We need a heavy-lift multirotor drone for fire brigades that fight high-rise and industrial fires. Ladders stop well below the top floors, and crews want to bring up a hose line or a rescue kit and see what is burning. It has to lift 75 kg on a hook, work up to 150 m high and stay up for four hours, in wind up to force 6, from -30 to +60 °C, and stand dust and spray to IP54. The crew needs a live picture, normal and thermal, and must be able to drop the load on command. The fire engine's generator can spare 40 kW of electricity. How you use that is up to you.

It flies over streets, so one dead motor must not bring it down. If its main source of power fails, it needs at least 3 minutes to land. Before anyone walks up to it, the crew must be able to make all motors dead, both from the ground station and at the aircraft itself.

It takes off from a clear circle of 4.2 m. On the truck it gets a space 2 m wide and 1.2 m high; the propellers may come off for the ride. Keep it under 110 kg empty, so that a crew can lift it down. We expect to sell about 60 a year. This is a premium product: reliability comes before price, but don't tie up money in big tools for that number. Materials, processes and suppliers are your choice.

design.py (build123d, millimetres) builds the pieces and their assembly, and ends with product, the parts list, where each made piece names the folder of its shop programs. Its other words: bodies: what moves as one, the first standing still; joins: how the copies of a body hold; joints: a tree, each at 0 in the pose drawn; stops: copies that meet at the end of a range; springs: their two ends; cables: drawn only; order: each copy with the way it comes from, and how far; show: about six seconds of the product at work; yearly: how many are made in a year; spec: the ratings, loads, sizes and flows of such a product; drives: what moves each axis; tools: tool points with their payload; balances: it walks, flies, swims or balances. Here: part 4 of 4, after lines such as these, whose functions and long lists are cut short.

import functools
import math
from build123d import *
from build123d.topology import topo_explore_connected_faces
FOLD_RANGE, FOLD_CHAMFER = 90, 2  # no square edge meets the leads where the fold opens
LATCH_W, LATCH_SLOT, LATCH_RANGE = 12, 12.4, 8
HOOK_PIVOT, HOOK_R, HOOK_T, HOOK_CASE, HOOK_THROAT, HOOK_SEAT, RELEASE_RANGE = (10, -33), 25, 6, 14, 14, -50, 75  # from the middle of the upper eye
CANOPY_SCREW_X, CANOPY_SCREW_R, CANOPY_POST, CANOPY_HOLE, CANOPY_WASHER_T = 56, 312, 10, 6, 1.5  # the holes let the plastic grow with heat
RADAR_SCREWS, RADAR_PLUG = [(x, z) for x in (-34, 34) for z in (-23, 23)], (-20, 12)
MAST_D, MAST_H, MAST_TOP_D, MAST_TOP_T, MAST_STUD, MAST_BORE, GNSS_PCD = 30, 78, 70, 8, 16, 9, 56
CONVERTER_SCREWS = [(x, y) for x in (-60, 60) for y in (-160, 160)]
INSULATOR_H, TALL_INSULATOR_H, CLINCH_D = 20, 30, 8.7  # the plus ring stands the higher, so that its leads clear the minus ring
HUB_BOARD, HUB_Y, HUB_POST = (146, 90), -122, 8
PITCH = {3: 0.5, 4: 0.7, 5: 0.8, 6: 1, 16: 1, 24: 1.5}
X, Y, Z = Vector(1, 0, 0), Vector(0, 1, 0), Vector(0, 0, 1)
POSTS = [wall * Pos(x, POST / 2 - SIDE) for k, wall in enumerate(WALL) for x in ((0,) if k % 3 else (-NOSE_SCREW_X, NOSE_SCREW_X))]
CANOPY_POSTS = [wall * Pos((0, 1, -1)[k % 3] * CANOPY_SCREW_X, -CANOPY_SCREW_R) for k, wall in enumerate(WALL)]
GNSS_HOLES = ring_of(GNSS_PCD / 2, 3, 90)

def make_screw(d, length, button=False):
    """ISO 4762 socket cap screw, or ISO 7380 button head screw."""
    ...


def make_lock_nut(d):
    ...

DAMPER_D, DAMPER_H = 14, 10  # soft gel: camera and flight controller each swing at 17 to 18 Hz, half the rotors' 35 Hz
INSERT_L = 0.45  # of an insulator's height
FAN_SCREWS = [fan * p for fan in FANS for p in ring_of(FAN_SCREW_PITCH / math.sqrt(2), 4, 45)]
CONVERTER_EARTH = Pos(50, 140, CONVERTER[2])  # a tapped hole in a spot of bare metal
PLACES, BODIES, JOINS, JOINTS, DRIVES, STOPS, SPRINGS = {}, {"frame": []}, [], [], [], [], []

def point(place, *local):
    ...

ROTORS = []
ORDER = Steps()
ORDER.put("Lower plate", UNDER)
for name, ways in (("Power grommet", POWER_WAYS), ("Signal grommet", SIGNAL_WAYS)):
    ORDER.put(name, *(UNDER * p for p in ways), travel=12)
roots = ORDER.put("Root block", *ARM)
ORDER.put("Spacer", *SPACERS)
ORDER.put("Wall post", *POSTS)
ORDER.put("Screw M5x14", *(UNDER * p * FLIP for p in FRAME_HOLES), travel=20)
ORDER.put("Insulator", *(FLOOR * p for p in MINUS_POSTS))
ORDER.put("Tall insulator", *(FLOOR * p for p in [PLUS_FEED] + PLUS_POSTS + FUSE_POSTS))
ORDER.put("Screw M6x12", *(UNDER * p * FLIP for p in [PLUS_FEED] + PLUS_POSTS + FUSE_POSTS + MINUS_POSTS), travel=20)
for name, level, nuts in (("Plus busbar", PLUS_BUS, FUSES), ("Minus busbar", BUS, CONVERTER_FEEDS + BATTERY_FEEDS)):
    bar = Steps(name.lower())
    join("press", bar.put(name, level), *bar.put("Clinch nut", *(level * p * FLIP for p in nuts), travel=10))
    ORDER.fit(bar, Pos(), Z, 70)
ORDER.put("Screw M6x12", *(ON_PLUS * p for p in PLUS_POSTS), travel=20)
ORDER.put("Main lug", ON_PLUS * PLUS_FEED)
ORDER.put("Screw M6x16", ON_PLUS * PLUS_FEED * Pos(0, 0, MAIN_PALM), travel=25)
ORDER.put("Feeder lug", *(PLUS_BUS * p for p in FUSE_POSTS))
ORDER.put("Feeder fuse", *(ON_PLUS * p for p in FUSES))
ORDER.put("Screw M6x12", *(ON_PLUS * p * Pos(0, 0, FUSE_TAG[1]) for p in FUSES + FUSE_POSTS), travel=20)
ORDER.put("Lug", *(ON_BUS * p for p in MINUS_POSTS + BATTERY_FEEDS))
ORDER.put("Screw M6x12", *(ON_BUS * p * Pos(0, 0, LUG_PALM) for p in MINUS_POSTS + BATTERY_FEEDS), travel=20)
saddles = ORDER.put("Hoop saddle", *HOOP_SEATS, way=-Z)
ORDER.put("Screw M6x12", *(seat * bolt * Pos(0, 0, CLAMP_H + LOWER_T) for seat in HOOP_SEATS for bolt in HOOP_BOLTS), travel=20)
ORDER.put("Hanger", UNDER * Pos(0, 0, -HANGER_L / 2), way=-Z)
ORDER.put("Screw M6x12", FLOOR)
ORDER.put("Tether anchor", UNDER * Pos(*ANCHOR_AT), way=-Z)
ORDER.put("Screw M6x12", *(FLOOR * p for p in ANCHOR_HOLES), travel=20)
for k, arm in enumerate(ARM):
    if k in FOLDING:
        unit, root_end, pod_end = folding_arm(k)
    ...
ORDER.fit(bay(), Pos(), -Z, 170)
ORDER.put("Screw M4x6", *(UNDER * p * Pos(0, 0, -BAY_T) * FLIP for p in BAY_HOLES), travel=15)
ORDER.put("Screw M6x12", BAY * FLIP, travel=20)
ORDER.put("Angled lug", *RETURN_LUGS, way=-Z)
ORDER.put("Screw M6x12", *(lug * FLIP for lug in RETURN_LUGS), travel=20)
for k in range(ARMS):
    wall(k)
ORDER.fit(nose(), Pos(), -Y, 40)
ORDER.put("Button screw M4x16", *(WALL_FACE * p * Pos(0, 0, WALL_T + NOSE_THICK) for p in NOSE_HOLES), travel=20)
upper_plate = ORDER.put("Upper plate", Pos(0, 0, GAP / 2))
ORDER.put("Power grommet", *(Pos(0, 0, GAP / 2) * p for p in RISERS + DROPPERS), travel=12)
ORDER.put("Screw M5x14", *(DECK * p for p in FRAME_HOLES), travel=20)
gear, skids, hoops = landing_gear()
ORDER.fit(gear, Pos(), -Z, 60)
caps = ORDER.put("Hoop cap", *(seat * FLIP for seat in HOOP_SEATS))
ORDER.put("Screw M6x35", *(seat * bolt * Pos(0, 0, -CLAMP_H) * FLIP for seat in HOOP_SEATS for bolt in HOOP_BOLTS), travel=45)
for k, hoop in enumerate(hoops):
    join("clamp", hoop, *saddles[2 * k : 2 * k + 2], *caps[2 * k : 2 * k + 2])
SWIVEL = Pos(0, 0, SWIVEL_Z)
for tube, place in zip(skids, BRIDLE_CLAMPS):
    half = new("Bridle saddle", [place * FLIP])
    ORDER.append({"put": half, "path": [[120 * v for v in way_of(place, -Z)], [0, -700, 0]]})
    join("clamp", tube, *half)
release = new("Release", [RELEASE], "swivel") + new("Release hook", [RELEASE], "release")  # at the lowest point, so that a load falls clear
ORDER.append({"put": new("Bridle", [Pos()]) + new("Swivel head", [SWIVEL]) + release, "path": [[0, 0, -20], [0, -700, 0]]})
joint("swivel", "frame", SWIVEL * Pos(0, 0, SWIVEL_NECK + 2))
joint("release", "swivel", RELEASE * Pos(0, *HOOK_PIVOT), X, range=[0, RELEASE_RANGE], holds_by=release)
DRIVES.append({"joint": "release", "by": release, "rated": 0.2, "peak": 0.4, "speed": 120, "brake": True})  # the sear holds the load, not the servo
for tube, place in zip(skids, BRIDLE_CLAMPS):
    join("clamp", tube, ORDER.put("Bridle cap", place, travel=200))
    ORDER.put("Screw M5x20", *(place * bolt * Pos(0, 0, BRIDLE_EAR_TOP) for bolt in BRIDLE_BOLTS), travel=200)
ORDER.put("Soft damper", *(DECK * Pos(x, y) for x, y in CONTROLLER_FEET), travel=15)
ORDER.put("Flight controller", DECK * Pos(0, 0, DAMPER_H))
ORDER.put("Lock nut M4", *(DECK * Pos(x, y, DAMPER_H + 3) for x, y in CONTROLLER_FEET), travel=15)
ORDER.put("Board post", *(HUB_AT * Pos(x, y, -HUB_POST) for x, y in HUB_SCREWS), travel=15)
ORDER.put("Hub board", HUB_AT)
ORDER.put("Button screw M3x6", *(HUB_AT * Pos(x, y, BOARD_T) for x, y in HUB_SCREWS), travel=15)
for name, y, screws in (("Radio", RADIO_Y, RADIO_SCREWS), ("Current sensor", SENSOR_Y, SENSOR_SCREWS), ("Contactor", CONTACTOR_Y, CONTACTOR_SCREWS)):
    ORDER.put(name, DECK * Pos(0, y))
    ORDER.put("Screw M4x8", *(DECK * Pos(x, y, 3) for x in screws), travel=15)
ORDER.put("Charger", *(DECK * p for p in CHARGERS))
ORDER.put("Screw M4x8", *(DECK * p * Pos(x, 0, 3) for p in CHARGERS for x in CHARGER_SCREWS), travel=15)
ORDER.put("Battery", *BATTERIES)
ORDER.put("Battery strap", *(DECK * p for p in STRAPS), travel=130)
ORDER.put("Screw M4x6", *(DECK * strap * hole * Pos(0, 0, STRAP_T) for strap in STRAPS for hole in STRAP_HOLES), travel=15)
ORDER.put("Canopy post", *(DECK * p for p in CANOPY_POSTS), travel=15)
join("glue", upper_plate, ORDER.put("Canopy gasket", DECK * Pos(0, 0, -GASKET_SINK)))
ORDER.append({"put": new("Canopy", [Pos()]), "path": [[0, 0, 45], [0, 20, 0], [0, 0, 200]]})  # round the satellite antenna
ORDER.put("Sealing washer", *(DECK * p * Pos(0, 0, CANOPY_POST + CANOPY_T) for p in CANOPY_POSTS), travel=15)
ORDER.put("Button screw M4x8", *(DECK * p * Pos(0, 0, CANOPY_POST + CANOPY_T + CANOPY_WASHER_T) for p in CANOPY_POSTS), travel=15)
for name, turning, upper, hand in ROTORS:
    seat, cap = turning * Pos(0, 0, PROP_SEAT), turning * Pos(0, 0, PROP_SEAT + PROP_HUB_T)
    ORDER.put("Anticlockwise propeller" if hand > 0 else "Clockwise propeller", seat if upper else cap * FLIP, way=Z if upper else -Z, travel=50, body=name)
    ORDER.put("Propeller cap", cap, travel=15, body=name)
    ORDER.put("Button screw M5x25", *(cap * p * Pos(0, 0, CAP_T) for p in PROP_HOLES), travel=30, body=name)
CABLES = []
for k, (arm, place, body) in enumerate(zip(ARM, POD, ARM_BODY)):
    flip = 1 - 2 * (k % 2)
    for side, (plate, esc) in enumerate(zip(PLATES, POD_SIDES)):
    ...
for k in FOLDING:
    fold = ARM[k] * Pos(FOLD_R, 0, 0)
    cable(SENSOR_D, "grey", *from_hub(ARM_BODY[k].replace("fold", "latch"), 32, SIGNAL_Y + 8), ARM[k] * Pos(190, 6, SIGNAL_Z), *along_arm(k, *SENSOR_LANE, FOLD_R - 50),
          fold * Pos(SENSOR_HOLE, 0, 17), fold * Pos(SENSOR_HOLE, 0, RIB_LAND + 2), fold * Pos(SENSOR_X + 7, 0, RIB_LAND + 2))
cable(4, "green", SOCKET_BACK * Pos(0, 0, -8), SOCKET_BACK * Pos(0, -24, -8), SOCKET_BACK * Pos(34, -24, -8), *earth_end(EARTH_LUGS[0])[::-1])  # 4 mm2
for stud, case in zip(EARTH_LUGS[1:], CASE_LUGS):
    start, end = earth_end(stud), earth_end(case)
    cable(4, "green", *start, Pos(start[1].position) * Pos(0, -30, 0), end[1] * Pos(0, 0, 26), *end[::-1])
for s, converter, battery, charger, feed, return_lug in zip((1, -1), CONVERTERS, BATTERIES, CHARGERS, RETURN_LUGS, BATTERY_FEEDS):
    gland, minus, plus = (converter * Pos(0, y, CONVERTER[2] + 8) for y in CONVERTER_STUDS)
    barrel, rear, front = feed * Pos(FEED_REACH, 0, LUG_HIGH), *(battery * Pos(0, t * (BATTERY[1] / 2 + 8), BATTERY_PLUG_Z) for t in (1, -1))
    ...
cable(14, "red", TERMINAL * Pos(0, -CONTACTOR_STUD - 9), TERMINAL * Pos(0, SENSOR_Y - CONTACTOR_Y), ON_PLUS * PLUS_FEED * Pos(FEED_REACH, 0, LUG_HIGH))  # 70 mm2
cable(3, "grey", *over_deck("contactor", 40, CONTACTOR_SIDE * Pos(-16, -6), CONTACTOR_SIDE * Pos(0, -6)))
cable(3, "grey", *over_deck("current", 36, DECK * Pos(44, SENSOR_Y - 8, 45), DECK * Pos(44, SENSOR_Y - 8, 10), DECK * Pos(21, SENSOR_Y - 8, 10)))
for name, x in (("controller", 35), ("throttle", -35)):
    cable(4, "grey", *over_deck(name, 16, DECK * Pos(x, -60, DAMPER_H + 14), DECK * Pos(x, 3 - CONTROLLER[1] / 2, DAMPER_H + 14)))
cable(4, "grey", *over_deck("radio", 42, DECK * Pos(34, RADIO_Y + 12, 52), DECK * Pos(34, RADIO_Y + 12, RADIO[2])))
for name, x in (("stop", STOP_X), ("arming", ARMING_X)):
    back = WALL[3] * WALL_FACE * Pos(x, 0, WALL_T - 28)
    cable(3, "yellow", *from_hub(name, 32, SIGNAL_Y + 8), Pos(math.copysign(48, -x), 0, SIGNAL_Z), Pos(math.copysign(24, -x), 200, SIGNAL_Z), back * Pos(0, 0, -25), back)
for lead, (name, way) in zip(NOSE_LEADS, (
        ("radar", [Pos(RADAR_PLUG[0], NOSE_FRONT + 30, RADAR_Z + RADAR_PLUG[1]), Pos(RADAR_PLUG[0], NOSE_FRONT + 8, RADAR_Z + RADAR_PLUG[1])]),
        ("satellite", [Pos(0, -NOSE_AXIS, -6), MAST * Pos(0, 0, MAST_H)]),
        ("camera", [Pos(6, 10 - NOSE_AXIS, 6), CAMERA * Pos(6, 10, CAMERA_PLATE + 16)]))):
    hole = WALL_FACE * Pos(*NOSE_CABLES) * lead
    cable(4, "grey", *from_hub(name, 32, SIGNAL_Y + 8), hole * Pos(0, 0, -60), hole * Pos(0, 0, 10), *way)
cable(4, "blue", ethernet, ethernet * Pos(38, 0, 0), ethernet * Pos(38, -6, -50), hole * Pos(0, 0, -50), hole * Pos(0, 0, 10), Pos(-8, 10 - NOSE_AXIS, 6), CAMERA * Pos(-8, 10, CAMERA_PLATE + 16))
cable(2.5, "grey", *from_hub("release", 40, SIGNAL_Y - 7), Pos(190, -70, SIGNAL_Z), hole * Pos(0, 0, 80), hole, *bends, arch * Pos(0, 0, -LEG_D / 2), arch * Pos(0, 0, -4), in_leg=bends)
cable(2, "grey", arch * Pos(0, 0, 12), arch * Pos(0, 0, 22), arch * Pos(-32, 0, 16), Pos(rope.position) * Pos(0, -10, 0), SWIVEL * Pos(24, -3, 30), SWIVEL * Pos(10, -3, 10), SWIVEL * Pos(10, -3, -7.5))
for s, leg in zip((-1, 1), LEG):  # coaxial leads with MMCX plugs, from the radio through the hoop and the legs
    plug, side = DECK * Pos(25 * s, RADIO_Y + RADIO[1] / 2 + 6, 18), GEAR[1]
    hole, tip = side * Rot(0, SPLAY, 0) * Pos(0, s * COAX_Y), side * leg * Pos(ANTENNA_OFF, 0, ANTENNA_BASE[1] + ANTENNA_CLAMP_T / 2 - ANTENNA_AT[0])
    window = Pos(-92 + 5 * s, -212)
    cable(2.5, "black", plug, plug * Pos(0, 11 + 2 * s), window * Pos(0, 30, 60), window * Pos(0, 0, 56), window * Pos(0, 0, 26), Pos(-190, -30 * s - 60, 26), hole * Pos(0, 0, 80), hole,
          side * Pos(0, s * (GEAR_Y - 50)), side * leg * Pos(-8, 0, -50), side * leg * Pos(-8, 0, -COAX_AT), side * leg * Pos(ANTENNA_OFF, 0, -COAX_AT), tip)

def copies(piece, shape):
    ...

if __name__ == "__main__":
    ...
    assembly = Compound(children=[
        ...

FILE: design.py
        *copies("Button screw M5x16", make_screw(5, 16, button=True)),  # Button screw M5x16
        *copies("Button screw M5x25", make_screw(5, 25, button=True)),  # Button screw M5x25
        *copies("Button screw M5x55", make_screw(5, 55, button=True)),  # Button screw M5x55
        *copies("Screw M3x14", make_screw(3, 14)),  # Screw M3x14
        *copies("Screw M4x6", make_screw(4, 6)),  # Screw M4x6
        *copies("Screw M4x8", make_screw(4, 8)),  # Screw M4x8
        *copies("Screw M4x12", make_screw(4, 12)),  # Screw M4x12
        *copies("Screw M4x16", make_screw(4, 16)),  # Screw M4x16
        *copies("Screw M5x14", make_screw(5, 14)),  # Screw M5x14
        *copies("Screw M5x16", make_screw(5, 16)),  # Screw M5x16
        *copies("Screw M5x20", make_screw(5, 20)),  # Screw M5x20
        *copies("Screw M6x12", make_screw(6, 12)),  # Screw M6x12
        *copies("Screw M6x16", make_screw(6, 16)),  # Screw M6x16
        *copies("Screw M6x35", make_screw(6, 35)),  # Screw M6x35
        *copies("Lock nut M4", make_lock_nut(4)),  # Lock nut M4
        *copies("Lock nut M5", make_lock_nut(5)),  # Lock nut M5
        *copies("Lock nut M6", make_lock_nut(6)),  # Lock nut M6
    ])


def made(folder, material, finish, **words):
    return {"folder": folder, "material": material, "finish": finish, **words}


def unit(name, material, finish, grams, **words):
    return {"bought": name, "material": material, "finish": finish, "grams": grams, **words}


def standard(name):
    return {"bought": name, "finish": "stainless steel"}


def thread(d, start, end, male=False):
    return {"male": male, "d": d, "pitch": PITCH[d], "from": start, "to": end}


def inserts(high):
    return [thread(6, (0, 0, z), (0, 0, z + INSERT_L * high)) for z in (0, (1 - INSERT_L) * high)]


RED, RED_PAINT, BLACK = "#e0181e anodised", "#e0181e paint", "black anodised"
MOTOR = "frameless outrunner motor 128 x 22, 36 slots, 42 poles, 55 KV, 74 V, 2.4 kW rated, 5 kW peak"
CONVERTER_NAME = "tether converter 1000 V to 74 V DC, 15 kW, isolated, current-limited, with two fans, fuse and thermal cut-out"
CAMERA_NAME = "three-axis gimbal camera, brushless motors with encoders, 30 x zoom and thermal, Ethernet and CAN, 24 V 15 W"
BRIDLE_NAME = "wire rope bridle 3 mm, stainless, with two swaged eyes and a swivel cargo hook with release servo, 100 kg, sear-held, 12 V 4 W, with slip ring"
DAMPER_THREADS = [thread(4, (0, 0, z), (0, 0, z + 10), male=True) for z in (-10, DAMPER_H)]

product = {
    "name": "Twelve-rotor coaxial firefighting drone",
    "yearly": 60,
    "pieces": {
        "Lower plate": made("lower_plate", "aluminium 7075-T6", "aluminium"),
        "Upper plate": made("upper_plate", "aluminium 7075-T6", BLACK),
        "Root block": made("root_block", "aluminium 6061-T6", RED),
        "Spacer": made("spacer", "aluminium 6061-T6", "aluminium"),
        "Wall post": made("wall_post", "aluminium 6061-T6", "aluminium"),
        "Front wall": made("front_wall", "aluminium 5052-H32", RED),
        "Side wall": made("side_wall", "aluminium 5052-H32", RED),
        "Rear wall": made("rear_wall", "aluminium 5052-H32", RED),
        "Plus busbar": made("plus_busbar", "copper", "tin"),
        "Minus busbar": made("minus_busbar", "copper", "tin"),
        "Inner fold": made("inner_fold", "aluminium 7075-T6", RED),
        "Outer fold": made("outer_fold", "aluminium 7075-T6", RED),
        "Latch": made("latch", "aluminium 7075-T6", RED),
        "Latch spring": made("latch_spring", "stainless steel 304", "stainless steel"),
        "Cable bung": made("cable_bung", "rubber EPDM", "black rubber"),
        "Pod body": made("pod_body", "aluminium 6063-T6", RED),
        "Pod collar": made("pod_collar", "aluminium 6061-T6", RED),
        "Motor plate": made("motor_plate", "aluminium 6061-T6", RED),
        "Lead seal": made("lead_seal", "rubber EPDM", "black rubber"),
        "Pod gasket": made("pod_gasket", "silicone", "#b01418 rubber"),
        "Controller gasket": made("controller_gasket", "foam", "#b01418 rubber"),  # soft closed-cell silicone sponge
        "Controller housing": made("controller_housing", "aluminium 6061-T6", RED),
        "Thermal pad": made("thermal_pad", "silicone", "grey rubber"),  # ceramic-filled gap pad, 3 W/m K, insulating
        "Controller board": made("controller_board", "FR4", "green plastic"),
        "Motor base": made("motor_base", "aluminium 6061-T6", "aluminium"),
        "Bearing spacer": made("bearing_spacer", "aluminium 6061-T6", "aluminium"),
        "Inner spacer": made("inner_spacer", "aluminium 6061-T6", "aluminium"),
        "Bell": made("bell", "aluminium 6061-T6", BLACK),
        "Motor shaft": made("motor_shaft", "stainless steel 420", "stainless steel"),
        "Propeller cap": made("propeller_cap", "aluminium 6061-T6", "aluminium"),
        "Hoop": made("hoop", "aluminium 6061-T6", BLACK),
        "Hoop saddle": made("hoop_saddle", "aluminium 6061-T6", RED),
        "Hoop cap": made("hoop_cap", "aluminium 6061-T6", RED),
        "Skid": made("skid", "aluminium 6061-T6", BLACK),
        "Leg sleeve": made("leg_sleeve", "aluminium 6063-T6", RED),
        "Leg spigot": made("leg_spigot", "aluminium 6061-T6", "aluminium"),
        "Tee": made("tee", "aluminium A356", RED_PAINT),
        "Foot": made("foot", "rubber EPDM", "black rubber"),
        "Antenna clamp": made("antenna_clamp", "aluminium 6061-T6", "aluminium"),
        "Bridle saddle": made("bridle_saddle", "aluminium 6061-T6", RED),
        "Bridle cap": made("bridle_cap", "aluminium 6061-T6", RED),
        "Bay": made("bay", "aluminium 5052-H32", RED),
        "Hanger": made("hanger", "aluminium 6061-T6", "aluminium"),
        "Tether anchor": made("tether_anchor", "aluminium 6061-T6", RED),
        "Nose": made("nose", "PA12", RED_PAINT),
        "Nose floor": made("nose_floor", "aluminium 5052-H32", RED),
        "Mast": made("mast", "aluminium 6061-T6", RED, threads=[thread(16, (0, 0, -2), (0, 0, -MAST_STUD), male=True)]),
        "Hub board": made("hub_board", "FR4", "green plastic"),
        "Battery strap": made("battery_strap", "aluminium 5052-H32", "aluminium"),
        "Canopy gasket": made("canopy_gasket", "foam", "black rubber"),
        "Canopy": made("canopy", "ASA", "#e0181e plastic"),
        "Arm tube": unit("carbon fibre tube 50 x 45 x 929, roll-wrapped, ends ground to 50 h8", "carbon fibre", "#222224 plastic", 540),
        "Inner arm tube": unit("carbon fibre tube 50 x 45 x 417, roll-wrapped, ends ground to 50 h8", "carbon fibre", "#222224 plastic", 240),
        "Outer arm tube": unit("carbon fibre tube 50 x 45 x 492, roll-wrapped, ends ground to 50 h8", "carbon fibre", "#222224 plastic", 285),
        "Brace": unit("carbon fibre tube 30 x 26 x 607, roll-wrapped", "carbon fibre", "#222224 plastic", 165),
        "Anticlockwise propeller": unit("carbon propeller 47 x 16 inch, CCW", "carbon fibre", "#48484a plastic", 340),
        "Clockwise propeller": unit("carbon propeller 47 x 16 inch, CW", "carbon fibre", "#48484a plastic", 340),
        "Stator": unit(MOTOR, "copper on silicon steel", "#30241e paint", 800),
        "Magnet ring": unit(MOTOR, "steel and neodymium", "black paint", 470),
        "Bearing outer ring": {"bought": "BEARING 6002"},  # 2RS C3
        "Bearing inner ring": {"bought": "BEARING 6002"},
        "Wave washer": unit("wave spring washer for bearing 6201, 31.6 x 26.4 x 0.4, 50 N", "spring steel", "blackened steel", 0.74, flexible=True),
        "Bore circlip": unit("bore circlip DIN 472 32 x 1.2, groove 33.7 x 1.3", "spring steel", "blackened steel", 2.3, flexible=True),
        "Shaft circlip": unit("shaft circlip DIN 471 15 x 1, groove 14.3 x 1.1", "spring steel", "blackened steel", 0.7, flexible=True),
        "Shim": unit("shim ring 15 x 21 x 0.5, steel, DIN 988", "steel", "bright steel", 0.7),
        "Collar seal": {"bought": "ORING 53x1.5"},
        "Pod dowel": unit("coiled spring pin ISO 8750 3 x 10, stainless", "stainless steel", "stainless steel", 0.4),
        "Supply socket": unit("keyed power socket for a board, two poles, 90 A 500 V, XT90", "PA6 and gilt brass", "yellow plastic", 8),
        "Motor socket": unit("keyed power socket for a board, three poles, 100 A 500 V", "PA6 and gilt brass", "yellow plastic", 15),
        "Drain plug": unit("silicone plug for a 3.4 mm hole", "silicone", "#b01418 rubber", 0.1),
        "Sensor bush": unit("rubber cable bush 5.5 x 1.5 x 4.5", "rubber EPDM", "black rubber", 0.1),
        "Leg bush": unit("slit rubber cable bush 6 x 2.5 x 4.5", "rubber EPDM", "black rubber", 0.1),
        "Washer M6": standard("ISO7089 M6"),
        "Washer M8": standard("ISO7089 M8"),
        "Sealing washer": unit("sealing washer M4, 12 x 1.5, stainless with bonded EPDM", "stainless steel", "stainless steel", 0.8),
        "Fold bush": unit("wrapped composite bush 8 x 10 x 12", "steel with bronze and PTFE lining", "tin-plated steel", 2.4),
        "Friction washer": unit("friction washer 23 x 8.2 x 2, moulded brake lining, friction 0.4, supplied with 0.2 of grinding stock", "phenolic laminate", "#4a4038 plastic", 1.4),
        "Disc springs": unit("stack of eight disc springs DIN 2093 A, 16 x 8.2 x 0.9, stainless, 4 kN", "stainless spring steel", "stainless steel", 8.4),
        "Fold pin": unit("shoulder screw 8 x 50, M6, ISO 7379, stainless", "stainless steel", "stainless steel", 27, threads=[thread(6, (0, 0, -2.6), (0, 0, -11), male=True)]),
        "Catch pin": unit("coiled spring pin ISO 8750 6 x 22, stainless", "stainless steel", "stainless steel", 3.1),
        "Latch pivot": unit("coiled spring pin ISO 8750 5 x 22, stainless", "stainless steel", "stainless steel", 2.1),
        "Latch sensor": unit("flat inductive sensor 14 x 10 x 4, 12 V, range 2 mm on all metals", "PBT", "black plastic", 3),
        "Power grommet": unit("membrane grommet, rubber EPDM, for a 20 mm hole in a 4 mm wall", "rubber EPDM", "black rubber", 2.2),
        "Signal grommet": unit("membrane grommet, rubber EPDM, for a 8 mm hole in a 4 mm wall", "rubber EPDM", "black rubber", 0.5),
        "Nose grommet": unit("membrane grommet, rubber EPDM, for a 25 mm hole in a 1.5 mm wall", "rubber EPDM", "black rubber", 2.6),
        "Insulator": unit("busbar insulator 19 x 20, two M6 inserts, 600 V", "glass polyester", "#a02818 plastic", 14, threads=inserts(INSULATOR_H)),
        "Tall insulator": unit("busbar insulator 19 x 30, two M6 inserts, 600 V", "glass polyester", "#a02818 plastic", 20, threads=inserts(TALL_INSULATOR_H)),
        "Clinch nut": {"bought": "CLINCH M6", "finish": "zinc steel"},
        "Feeder fuse": unit("fast fuse 100 A 150 V DC, BS 88, bolted tags at 42 mm", "ceramic and copper", "white plastic", 26),
        "Feeder lug": unit("tube cable lug 10 mm2 for fine strands, M6", "copper", "tin", 7),
        "Lug": unit("tube cable lug 25 mm2 for fine strands, M6", "copper", "tin", 14),
        "Angled lug": unit("tube cable lug 35 mm2, M6, 90 degrees", "copper", "tin", 20),
        "Main lug": unit("tube cable lug 70 mm2, M6, 90 degrees", "copper", "tin", 42),
        "Earth lug": unit("bare ring terminal 4 mm2, M5", "copper, tinned", "tin", 1.5),
        "Converter": unit(CONVERTER_NAME, "aluminium", "#c80c10 paint", 6300, threads=[
            *(thread(5, (x, y, 0), (x, y, 10)) for x, y in CONVERTER_SCREWS), thread(5, tuple(CONVERTER_EARTH.position), tuple(CONVERTER_EARTH.position - 10 * Z)),
            *(thread(3, tuple(p.position), tuple(p.position + 8 * Y)) for p in FAN_SCREWS)]),
        "Converter fan": unit(CONVERTER_NAME, "PBT", "#401010 plastic", 40),
        "Tether socket": unit("breakaway tether panel socket M24, 1000 V 40 A, two poles and earth, IP67", "aluminium", "black anodised", 70, threads=[thread(24, (0, 0, 0), (0, 0, -14), male=True)]),
        "Socket nut": unit("panel nut M24 x 1.5", "brass", "nickel", 12, threads=[thread(24, (0, 0, 0), (0, 0, 5))]),
        "Stop button": unit("emergency stop button, sealed to IP65, for a 16 mm hole, latching, 1 NC and 1 NO", "PA6", "red plastic", 16, threads=[thread(16, (0, 0, -0.5), (0, 0, -9.5), male=True)]),
        "Arming switch": unit("key switch 16 mm, three poles that close in OFF, 24 V 3 A, IP65", "PA6", "black plastic", 18, threads=[thread(16, (0, 0, -0.5), (0, 0, -9.5), male=True)]),
        "Panel nut M16": unit("panel nut M16 x 1", "brass", "nickel", 4, threads=[thread(16, (0, 0, 0), (0, 0, 4))]),
        "Radar": unit("obstacle radar 77 GHz, 12 V 4 W, CAN, IP67", "PC", "#dcdfe0 plastic", 180, threads=[thread(4, (x, 0, z), (x, -8, z)) for x, z in RADAR_SCREWS]),
        "Satellite antenna": unit("RTK satellite receiver with antenna and compass, 5 V, CAN, IP67", "ASA", "#f2efd8 plastic", 160, threads=[thread(3, tuple(p.position), tuple(p.position + 8 * Z)) for p in GNSS_HOLES]),
        "Camera mount": unit(CAMERA_NAME, "aluminium", "#2a2a2c paint", 150),
        "Camera yoke": unit(CAMERA_NAME, "aluminium", "#2a2a2c paint", 160),
        "Camera ball": unit(CAMERA_NAME, "aluminium", "#2a2a2c paint", 140),
        "Camera core": unit(CAMERA_NAME, "aluminium and glass", "black plastic", 250),
        "Damper": unit("silicone gel mount 14 x 10 M4, two studs 10 mm, 2 N/mm", "steel with silicone", "black", 4.4, threads=DAMPER_THREADS),
        "Soft damper": unit("silicone gel mount 14 x 10 M4, two studs 10 mm, 0.6 N/mm", "steel with silicone", "black", 4.4, threads=DAMPER_THREADS),
        "Flight controller": unit("flight controller with three inertial units and barometer, two supply inputs 12 V 6 W, two CAN buses, twelve PWM outputs", "aluminium", "dark grey paint", 190),
        "Radio": unit("data and video radio, 10 km, 24 V 12 W, with fan, Ethernet, CAN and a remote cut-off output that obeys two paired senders", "aluminium", "black anodised", 170),
        "Antenna": unit("rod antenna 2.4 GHz, 6 x 217, with lead and MMCX plug", "glass fibre", "#c4c4d4 plastic", 16),
        "Contactor": unit("sealed latching DC contactor 500 A 900 V, with coil driver fed from its supply terminal, auxiliary contact, precharge and fuse", "PA6", "black plastic", 520),
        "Current sensor": unit("Hall current sensor 1200 A, 5 V", "PBT", "blue plastic", 60),
        "Battery": unit("lithium battery pack 18S 66.6 V 14 Ah, 15C steady and 25C for seconds, with protection, thermistor, 300 W heating film and fuse", "lithium polymer cells in a case", "dark grey plastic", 5240),
        "Charger": unit("battery backup module 18S: ideal diode 250 A, 5 A balancing charger, fused 5 A tap, 4 A heater output, CAN", "aluminium", "black anodised", 260),
        "Bridle": unit(BRIDLE_NAME, "stainless steel 316", "stainless steel", 60),
        "Swivel head": unit(BRIDLE_NAME, "stainless steel", "stainless steel", 45),
        "Release": unit(BRIDLE_NAME, "stainless steel", "stainless steel", 110),
        "Release hook": unit(BRIDLE_NAME, "stainless steel", "stainless steel", 16),
        "Hook socket": unit("sealed miniature socket and plug, three poles, for a 6 mm hole", "PA6", "dark grey plastic", 3),
        "Board post": unit("stainless hexagon spacer M3 x 8 with stud", "stainless steel", "stainless steel", 1.6, threads=[thread(3, (0, 0, 0), (0, 0, -6), male=True), thread(3, (0, 0, HUB_POST), (0, 0, 2))]),
        "Canopy post": unit("stainless hexagon spacer M4 x 10 with stud", "stainless steel", "stainless steel", 3.4, threads=[thread(4, (0, 0, 0), (0, 0, -6), male=True), thread(4, (0, 0, CANOPY_POST), (0, 0, 2))]),
        "Rivet": unit("blind rivet 4 x 10, dome, stainless A2, grip 5 to 6.5", "stainless steel", "stainless steel", 1.4, set=True),
        "Tapping screw": standard("TAPPING 3.9x13"),
        "Root lock screw": standard("ISO4026 M5x16"),
        "Pod lock screw": standard("ISO4026 M5x20"),
        "Button screw M3x6": standard("ISO7380 M3x6"),
        "Fan screw": {"bought": "ISO7380 M3x6", "finish": "black"},
        "Button screw M3x8": standard("ISO7380 M3x8"),
        "Button screw M4x8": standard("ISO7380 M4x8"),
        "Button screw M4x16": standard("ISO7380 M4x16"),
        "Button screw M5x10": standard("ISO7380 M5x10"),
        "Button screw M5x14": standard("ISO7380 M5x14"),
        "Button screw M5x16": standard("ISO7380 M5x16"),
        "Button screw M5x25": standard("ISO7380 M5x25"),
        "Button screw M5x55": {"bought": "ISO7380 M5x55", "finish": "black"},
        "Screw M3x14": standard("ISO4762 M3x14"),
        "Screw M4x6": standard("ISO4762 M4x6"),
        "Screw M4x8": standard("ISO4762 M4x8"),
        "Screw M4x12": standard("ISO4762 M4x12"),
        "Screw M4x16": standard("ISO4762 M4x16"),
        "Screw M5x14": standard("ISO4762 M5x14"),
        "Screw M5x16": standard("ISO4762 M5x16"),
        "Screw M5x20": standard("ISO4762 M5x20"),
        "Screw M6x12": standard("ISO4762 M6x12"),
        "Screw M6x16": standard("ISO4762 M6x16"),
        "Screw M6x35": standard("ISO4762 M6x35"),
        "Lock nut M4": standard("ISO10511 M4"),
        "Lock nut M5": standard("ISO7040 M5"),
        "Lock nut M6": standard("ISO7040 M6"),
    },
    "bodies": BODIES,
    "joins": JOINS,
    "joints": JOINTS,
    "stops": STOPS,
    "springs": SPRINGS,
    "drives": DRIVES,  # at 175 kg a rotor hovers at about 2,130 rpm and 8 N m, 82 % of its rating; at 15 N m and 2,920 rpm, 79 % of its idle speed at 67 V, each arm lifts 535 N
    # Rails
    #   1000 V, 26 A in loaded hover, 32 A at most: tether socket, through the orange leads, to the two converters (each with its fuse, and driving its own two fans); green leads earth the bay and both cases
    #   74 V, 337 A in loaded hover (25 of the converters' 30 kW): through contactor and current sensor to the busbars, and from there through a 100 A fuse to each controller
    #   the same at 67 V, 955 A for seconds: converters at their limit, and the batteries, which alone hold a hover for four minutes
    #   each battery: only through its charger, whose ideal diode lets current out; it takes in 5 A at most (0.36 C), up to 4.1 V a cell, watched by cell taps and thermistor
    #     the charger also feeds the pack's heating film, 4 A at most, from the contactor's supply side, so before arming too; the flight controller blocks arming until both packs are warm
    #   74 V, 1 A, twice: from each charger's fused tap to the hub board, which makes six rails of 1 A, each behind its own fuse
    #     left feed: 12 V (flight controller), 12 V (radar, hook, latch sensors), 5 V (satellite antenna, current sensor); right feed: 12 V (flight controller's second input), 24 V (camera), 24 V (radio)
    # Drives and inputs
    #   each rotor motor: its own controller board in the pod, by three 6 mm2 leads (86 A peak) and a keyed plug; the board by two 10 mm2 leads (80 A peak) and a keyed plug; it makes its own 12 V and 3.3 V
    #   the arm's signal lead brings CAN, and a PWM wire for each controller that takes over if the bus fails; a controller brakes only while the bus stays under 78 V
    #   camera pan, tilt and roll motors and encoders: drivers in the camera, by its lead to the hub board; its video: blue Ethernet lead to the radio; hook's servo: driver in the hook, by its lead and slip ring
    #   radar, satellite antenna and chargers: CAN; latch sensors and current sensor: inputs of the flight controller, each by its lead to the hub board
    #   contactor: it latches, so that no reset, broken lead or lost rail opens it in flight. Only the pilot's command shuts it, through the stop button's NC contact, once the crew has left the rotors' ring
    #   it opens, and cuts all twelve drives: by the stop button on the ground station or the hand-held stop (the radio's own cut-off output), by the stop button on the frame, or by the key (yellow leads)
    #   the key in OFF also stops all six regulators, which leaves 0.7 mA
    #   radio and its fan: lead to the hub board, and a coaxial lead to each antenna
    #   on the hub board a plug fits only sockets of its own pin-out: the others differ in series or in their number of ways
    "cables": CABLES,
    "order": list(ORDER),
    "tools": [{"on": "Release-1", "at": point(SWIVEL, 0, 0, HOOK_SEAT), "payload_kg": 75}],  # a kit or a hose hangs here; the tether has its own anchor
    "balances": True,
    "show": [
        *({"move": {f"{side} {part}": to for side in ("right", "left")}, "seconds": seconds}
          for part, to, seconds in (("latch", LATCH_RANGE, 0.2), ("fold", FOLD_RANGE, 0.9), ("fold", 0, 0.9), ("latch", 0, 0.2))),
        *({"move": {**{name: hand * (1 if upper else -1) * turns * 360 for name, _, upper, hand in ROTORS}, **others}, "seconds": 1.2, "steady": True}
          for turns, others in ((1, {"pan": -80}), (4, {"pan": 80, "tilt": -30, "roll": 30}), (8, {"pan": 0, "tilt": -90, "roll": -30, "swivel": 180}), (12, {"tilt": 0, "roll": 0, "release": RELEASE_RANGE})))],
    "spec": {
        "grams": 85000,
        "volts": 74, "ip": 54,
        "loads": [{"on": "Release hook-1", "newtons": 740, "way": [0, 0, -1]}, {"on": "Pod body-1", "newtons": 535, "way": [0, 0, 1]}]},  # payload, and an arm's peak thrust
}
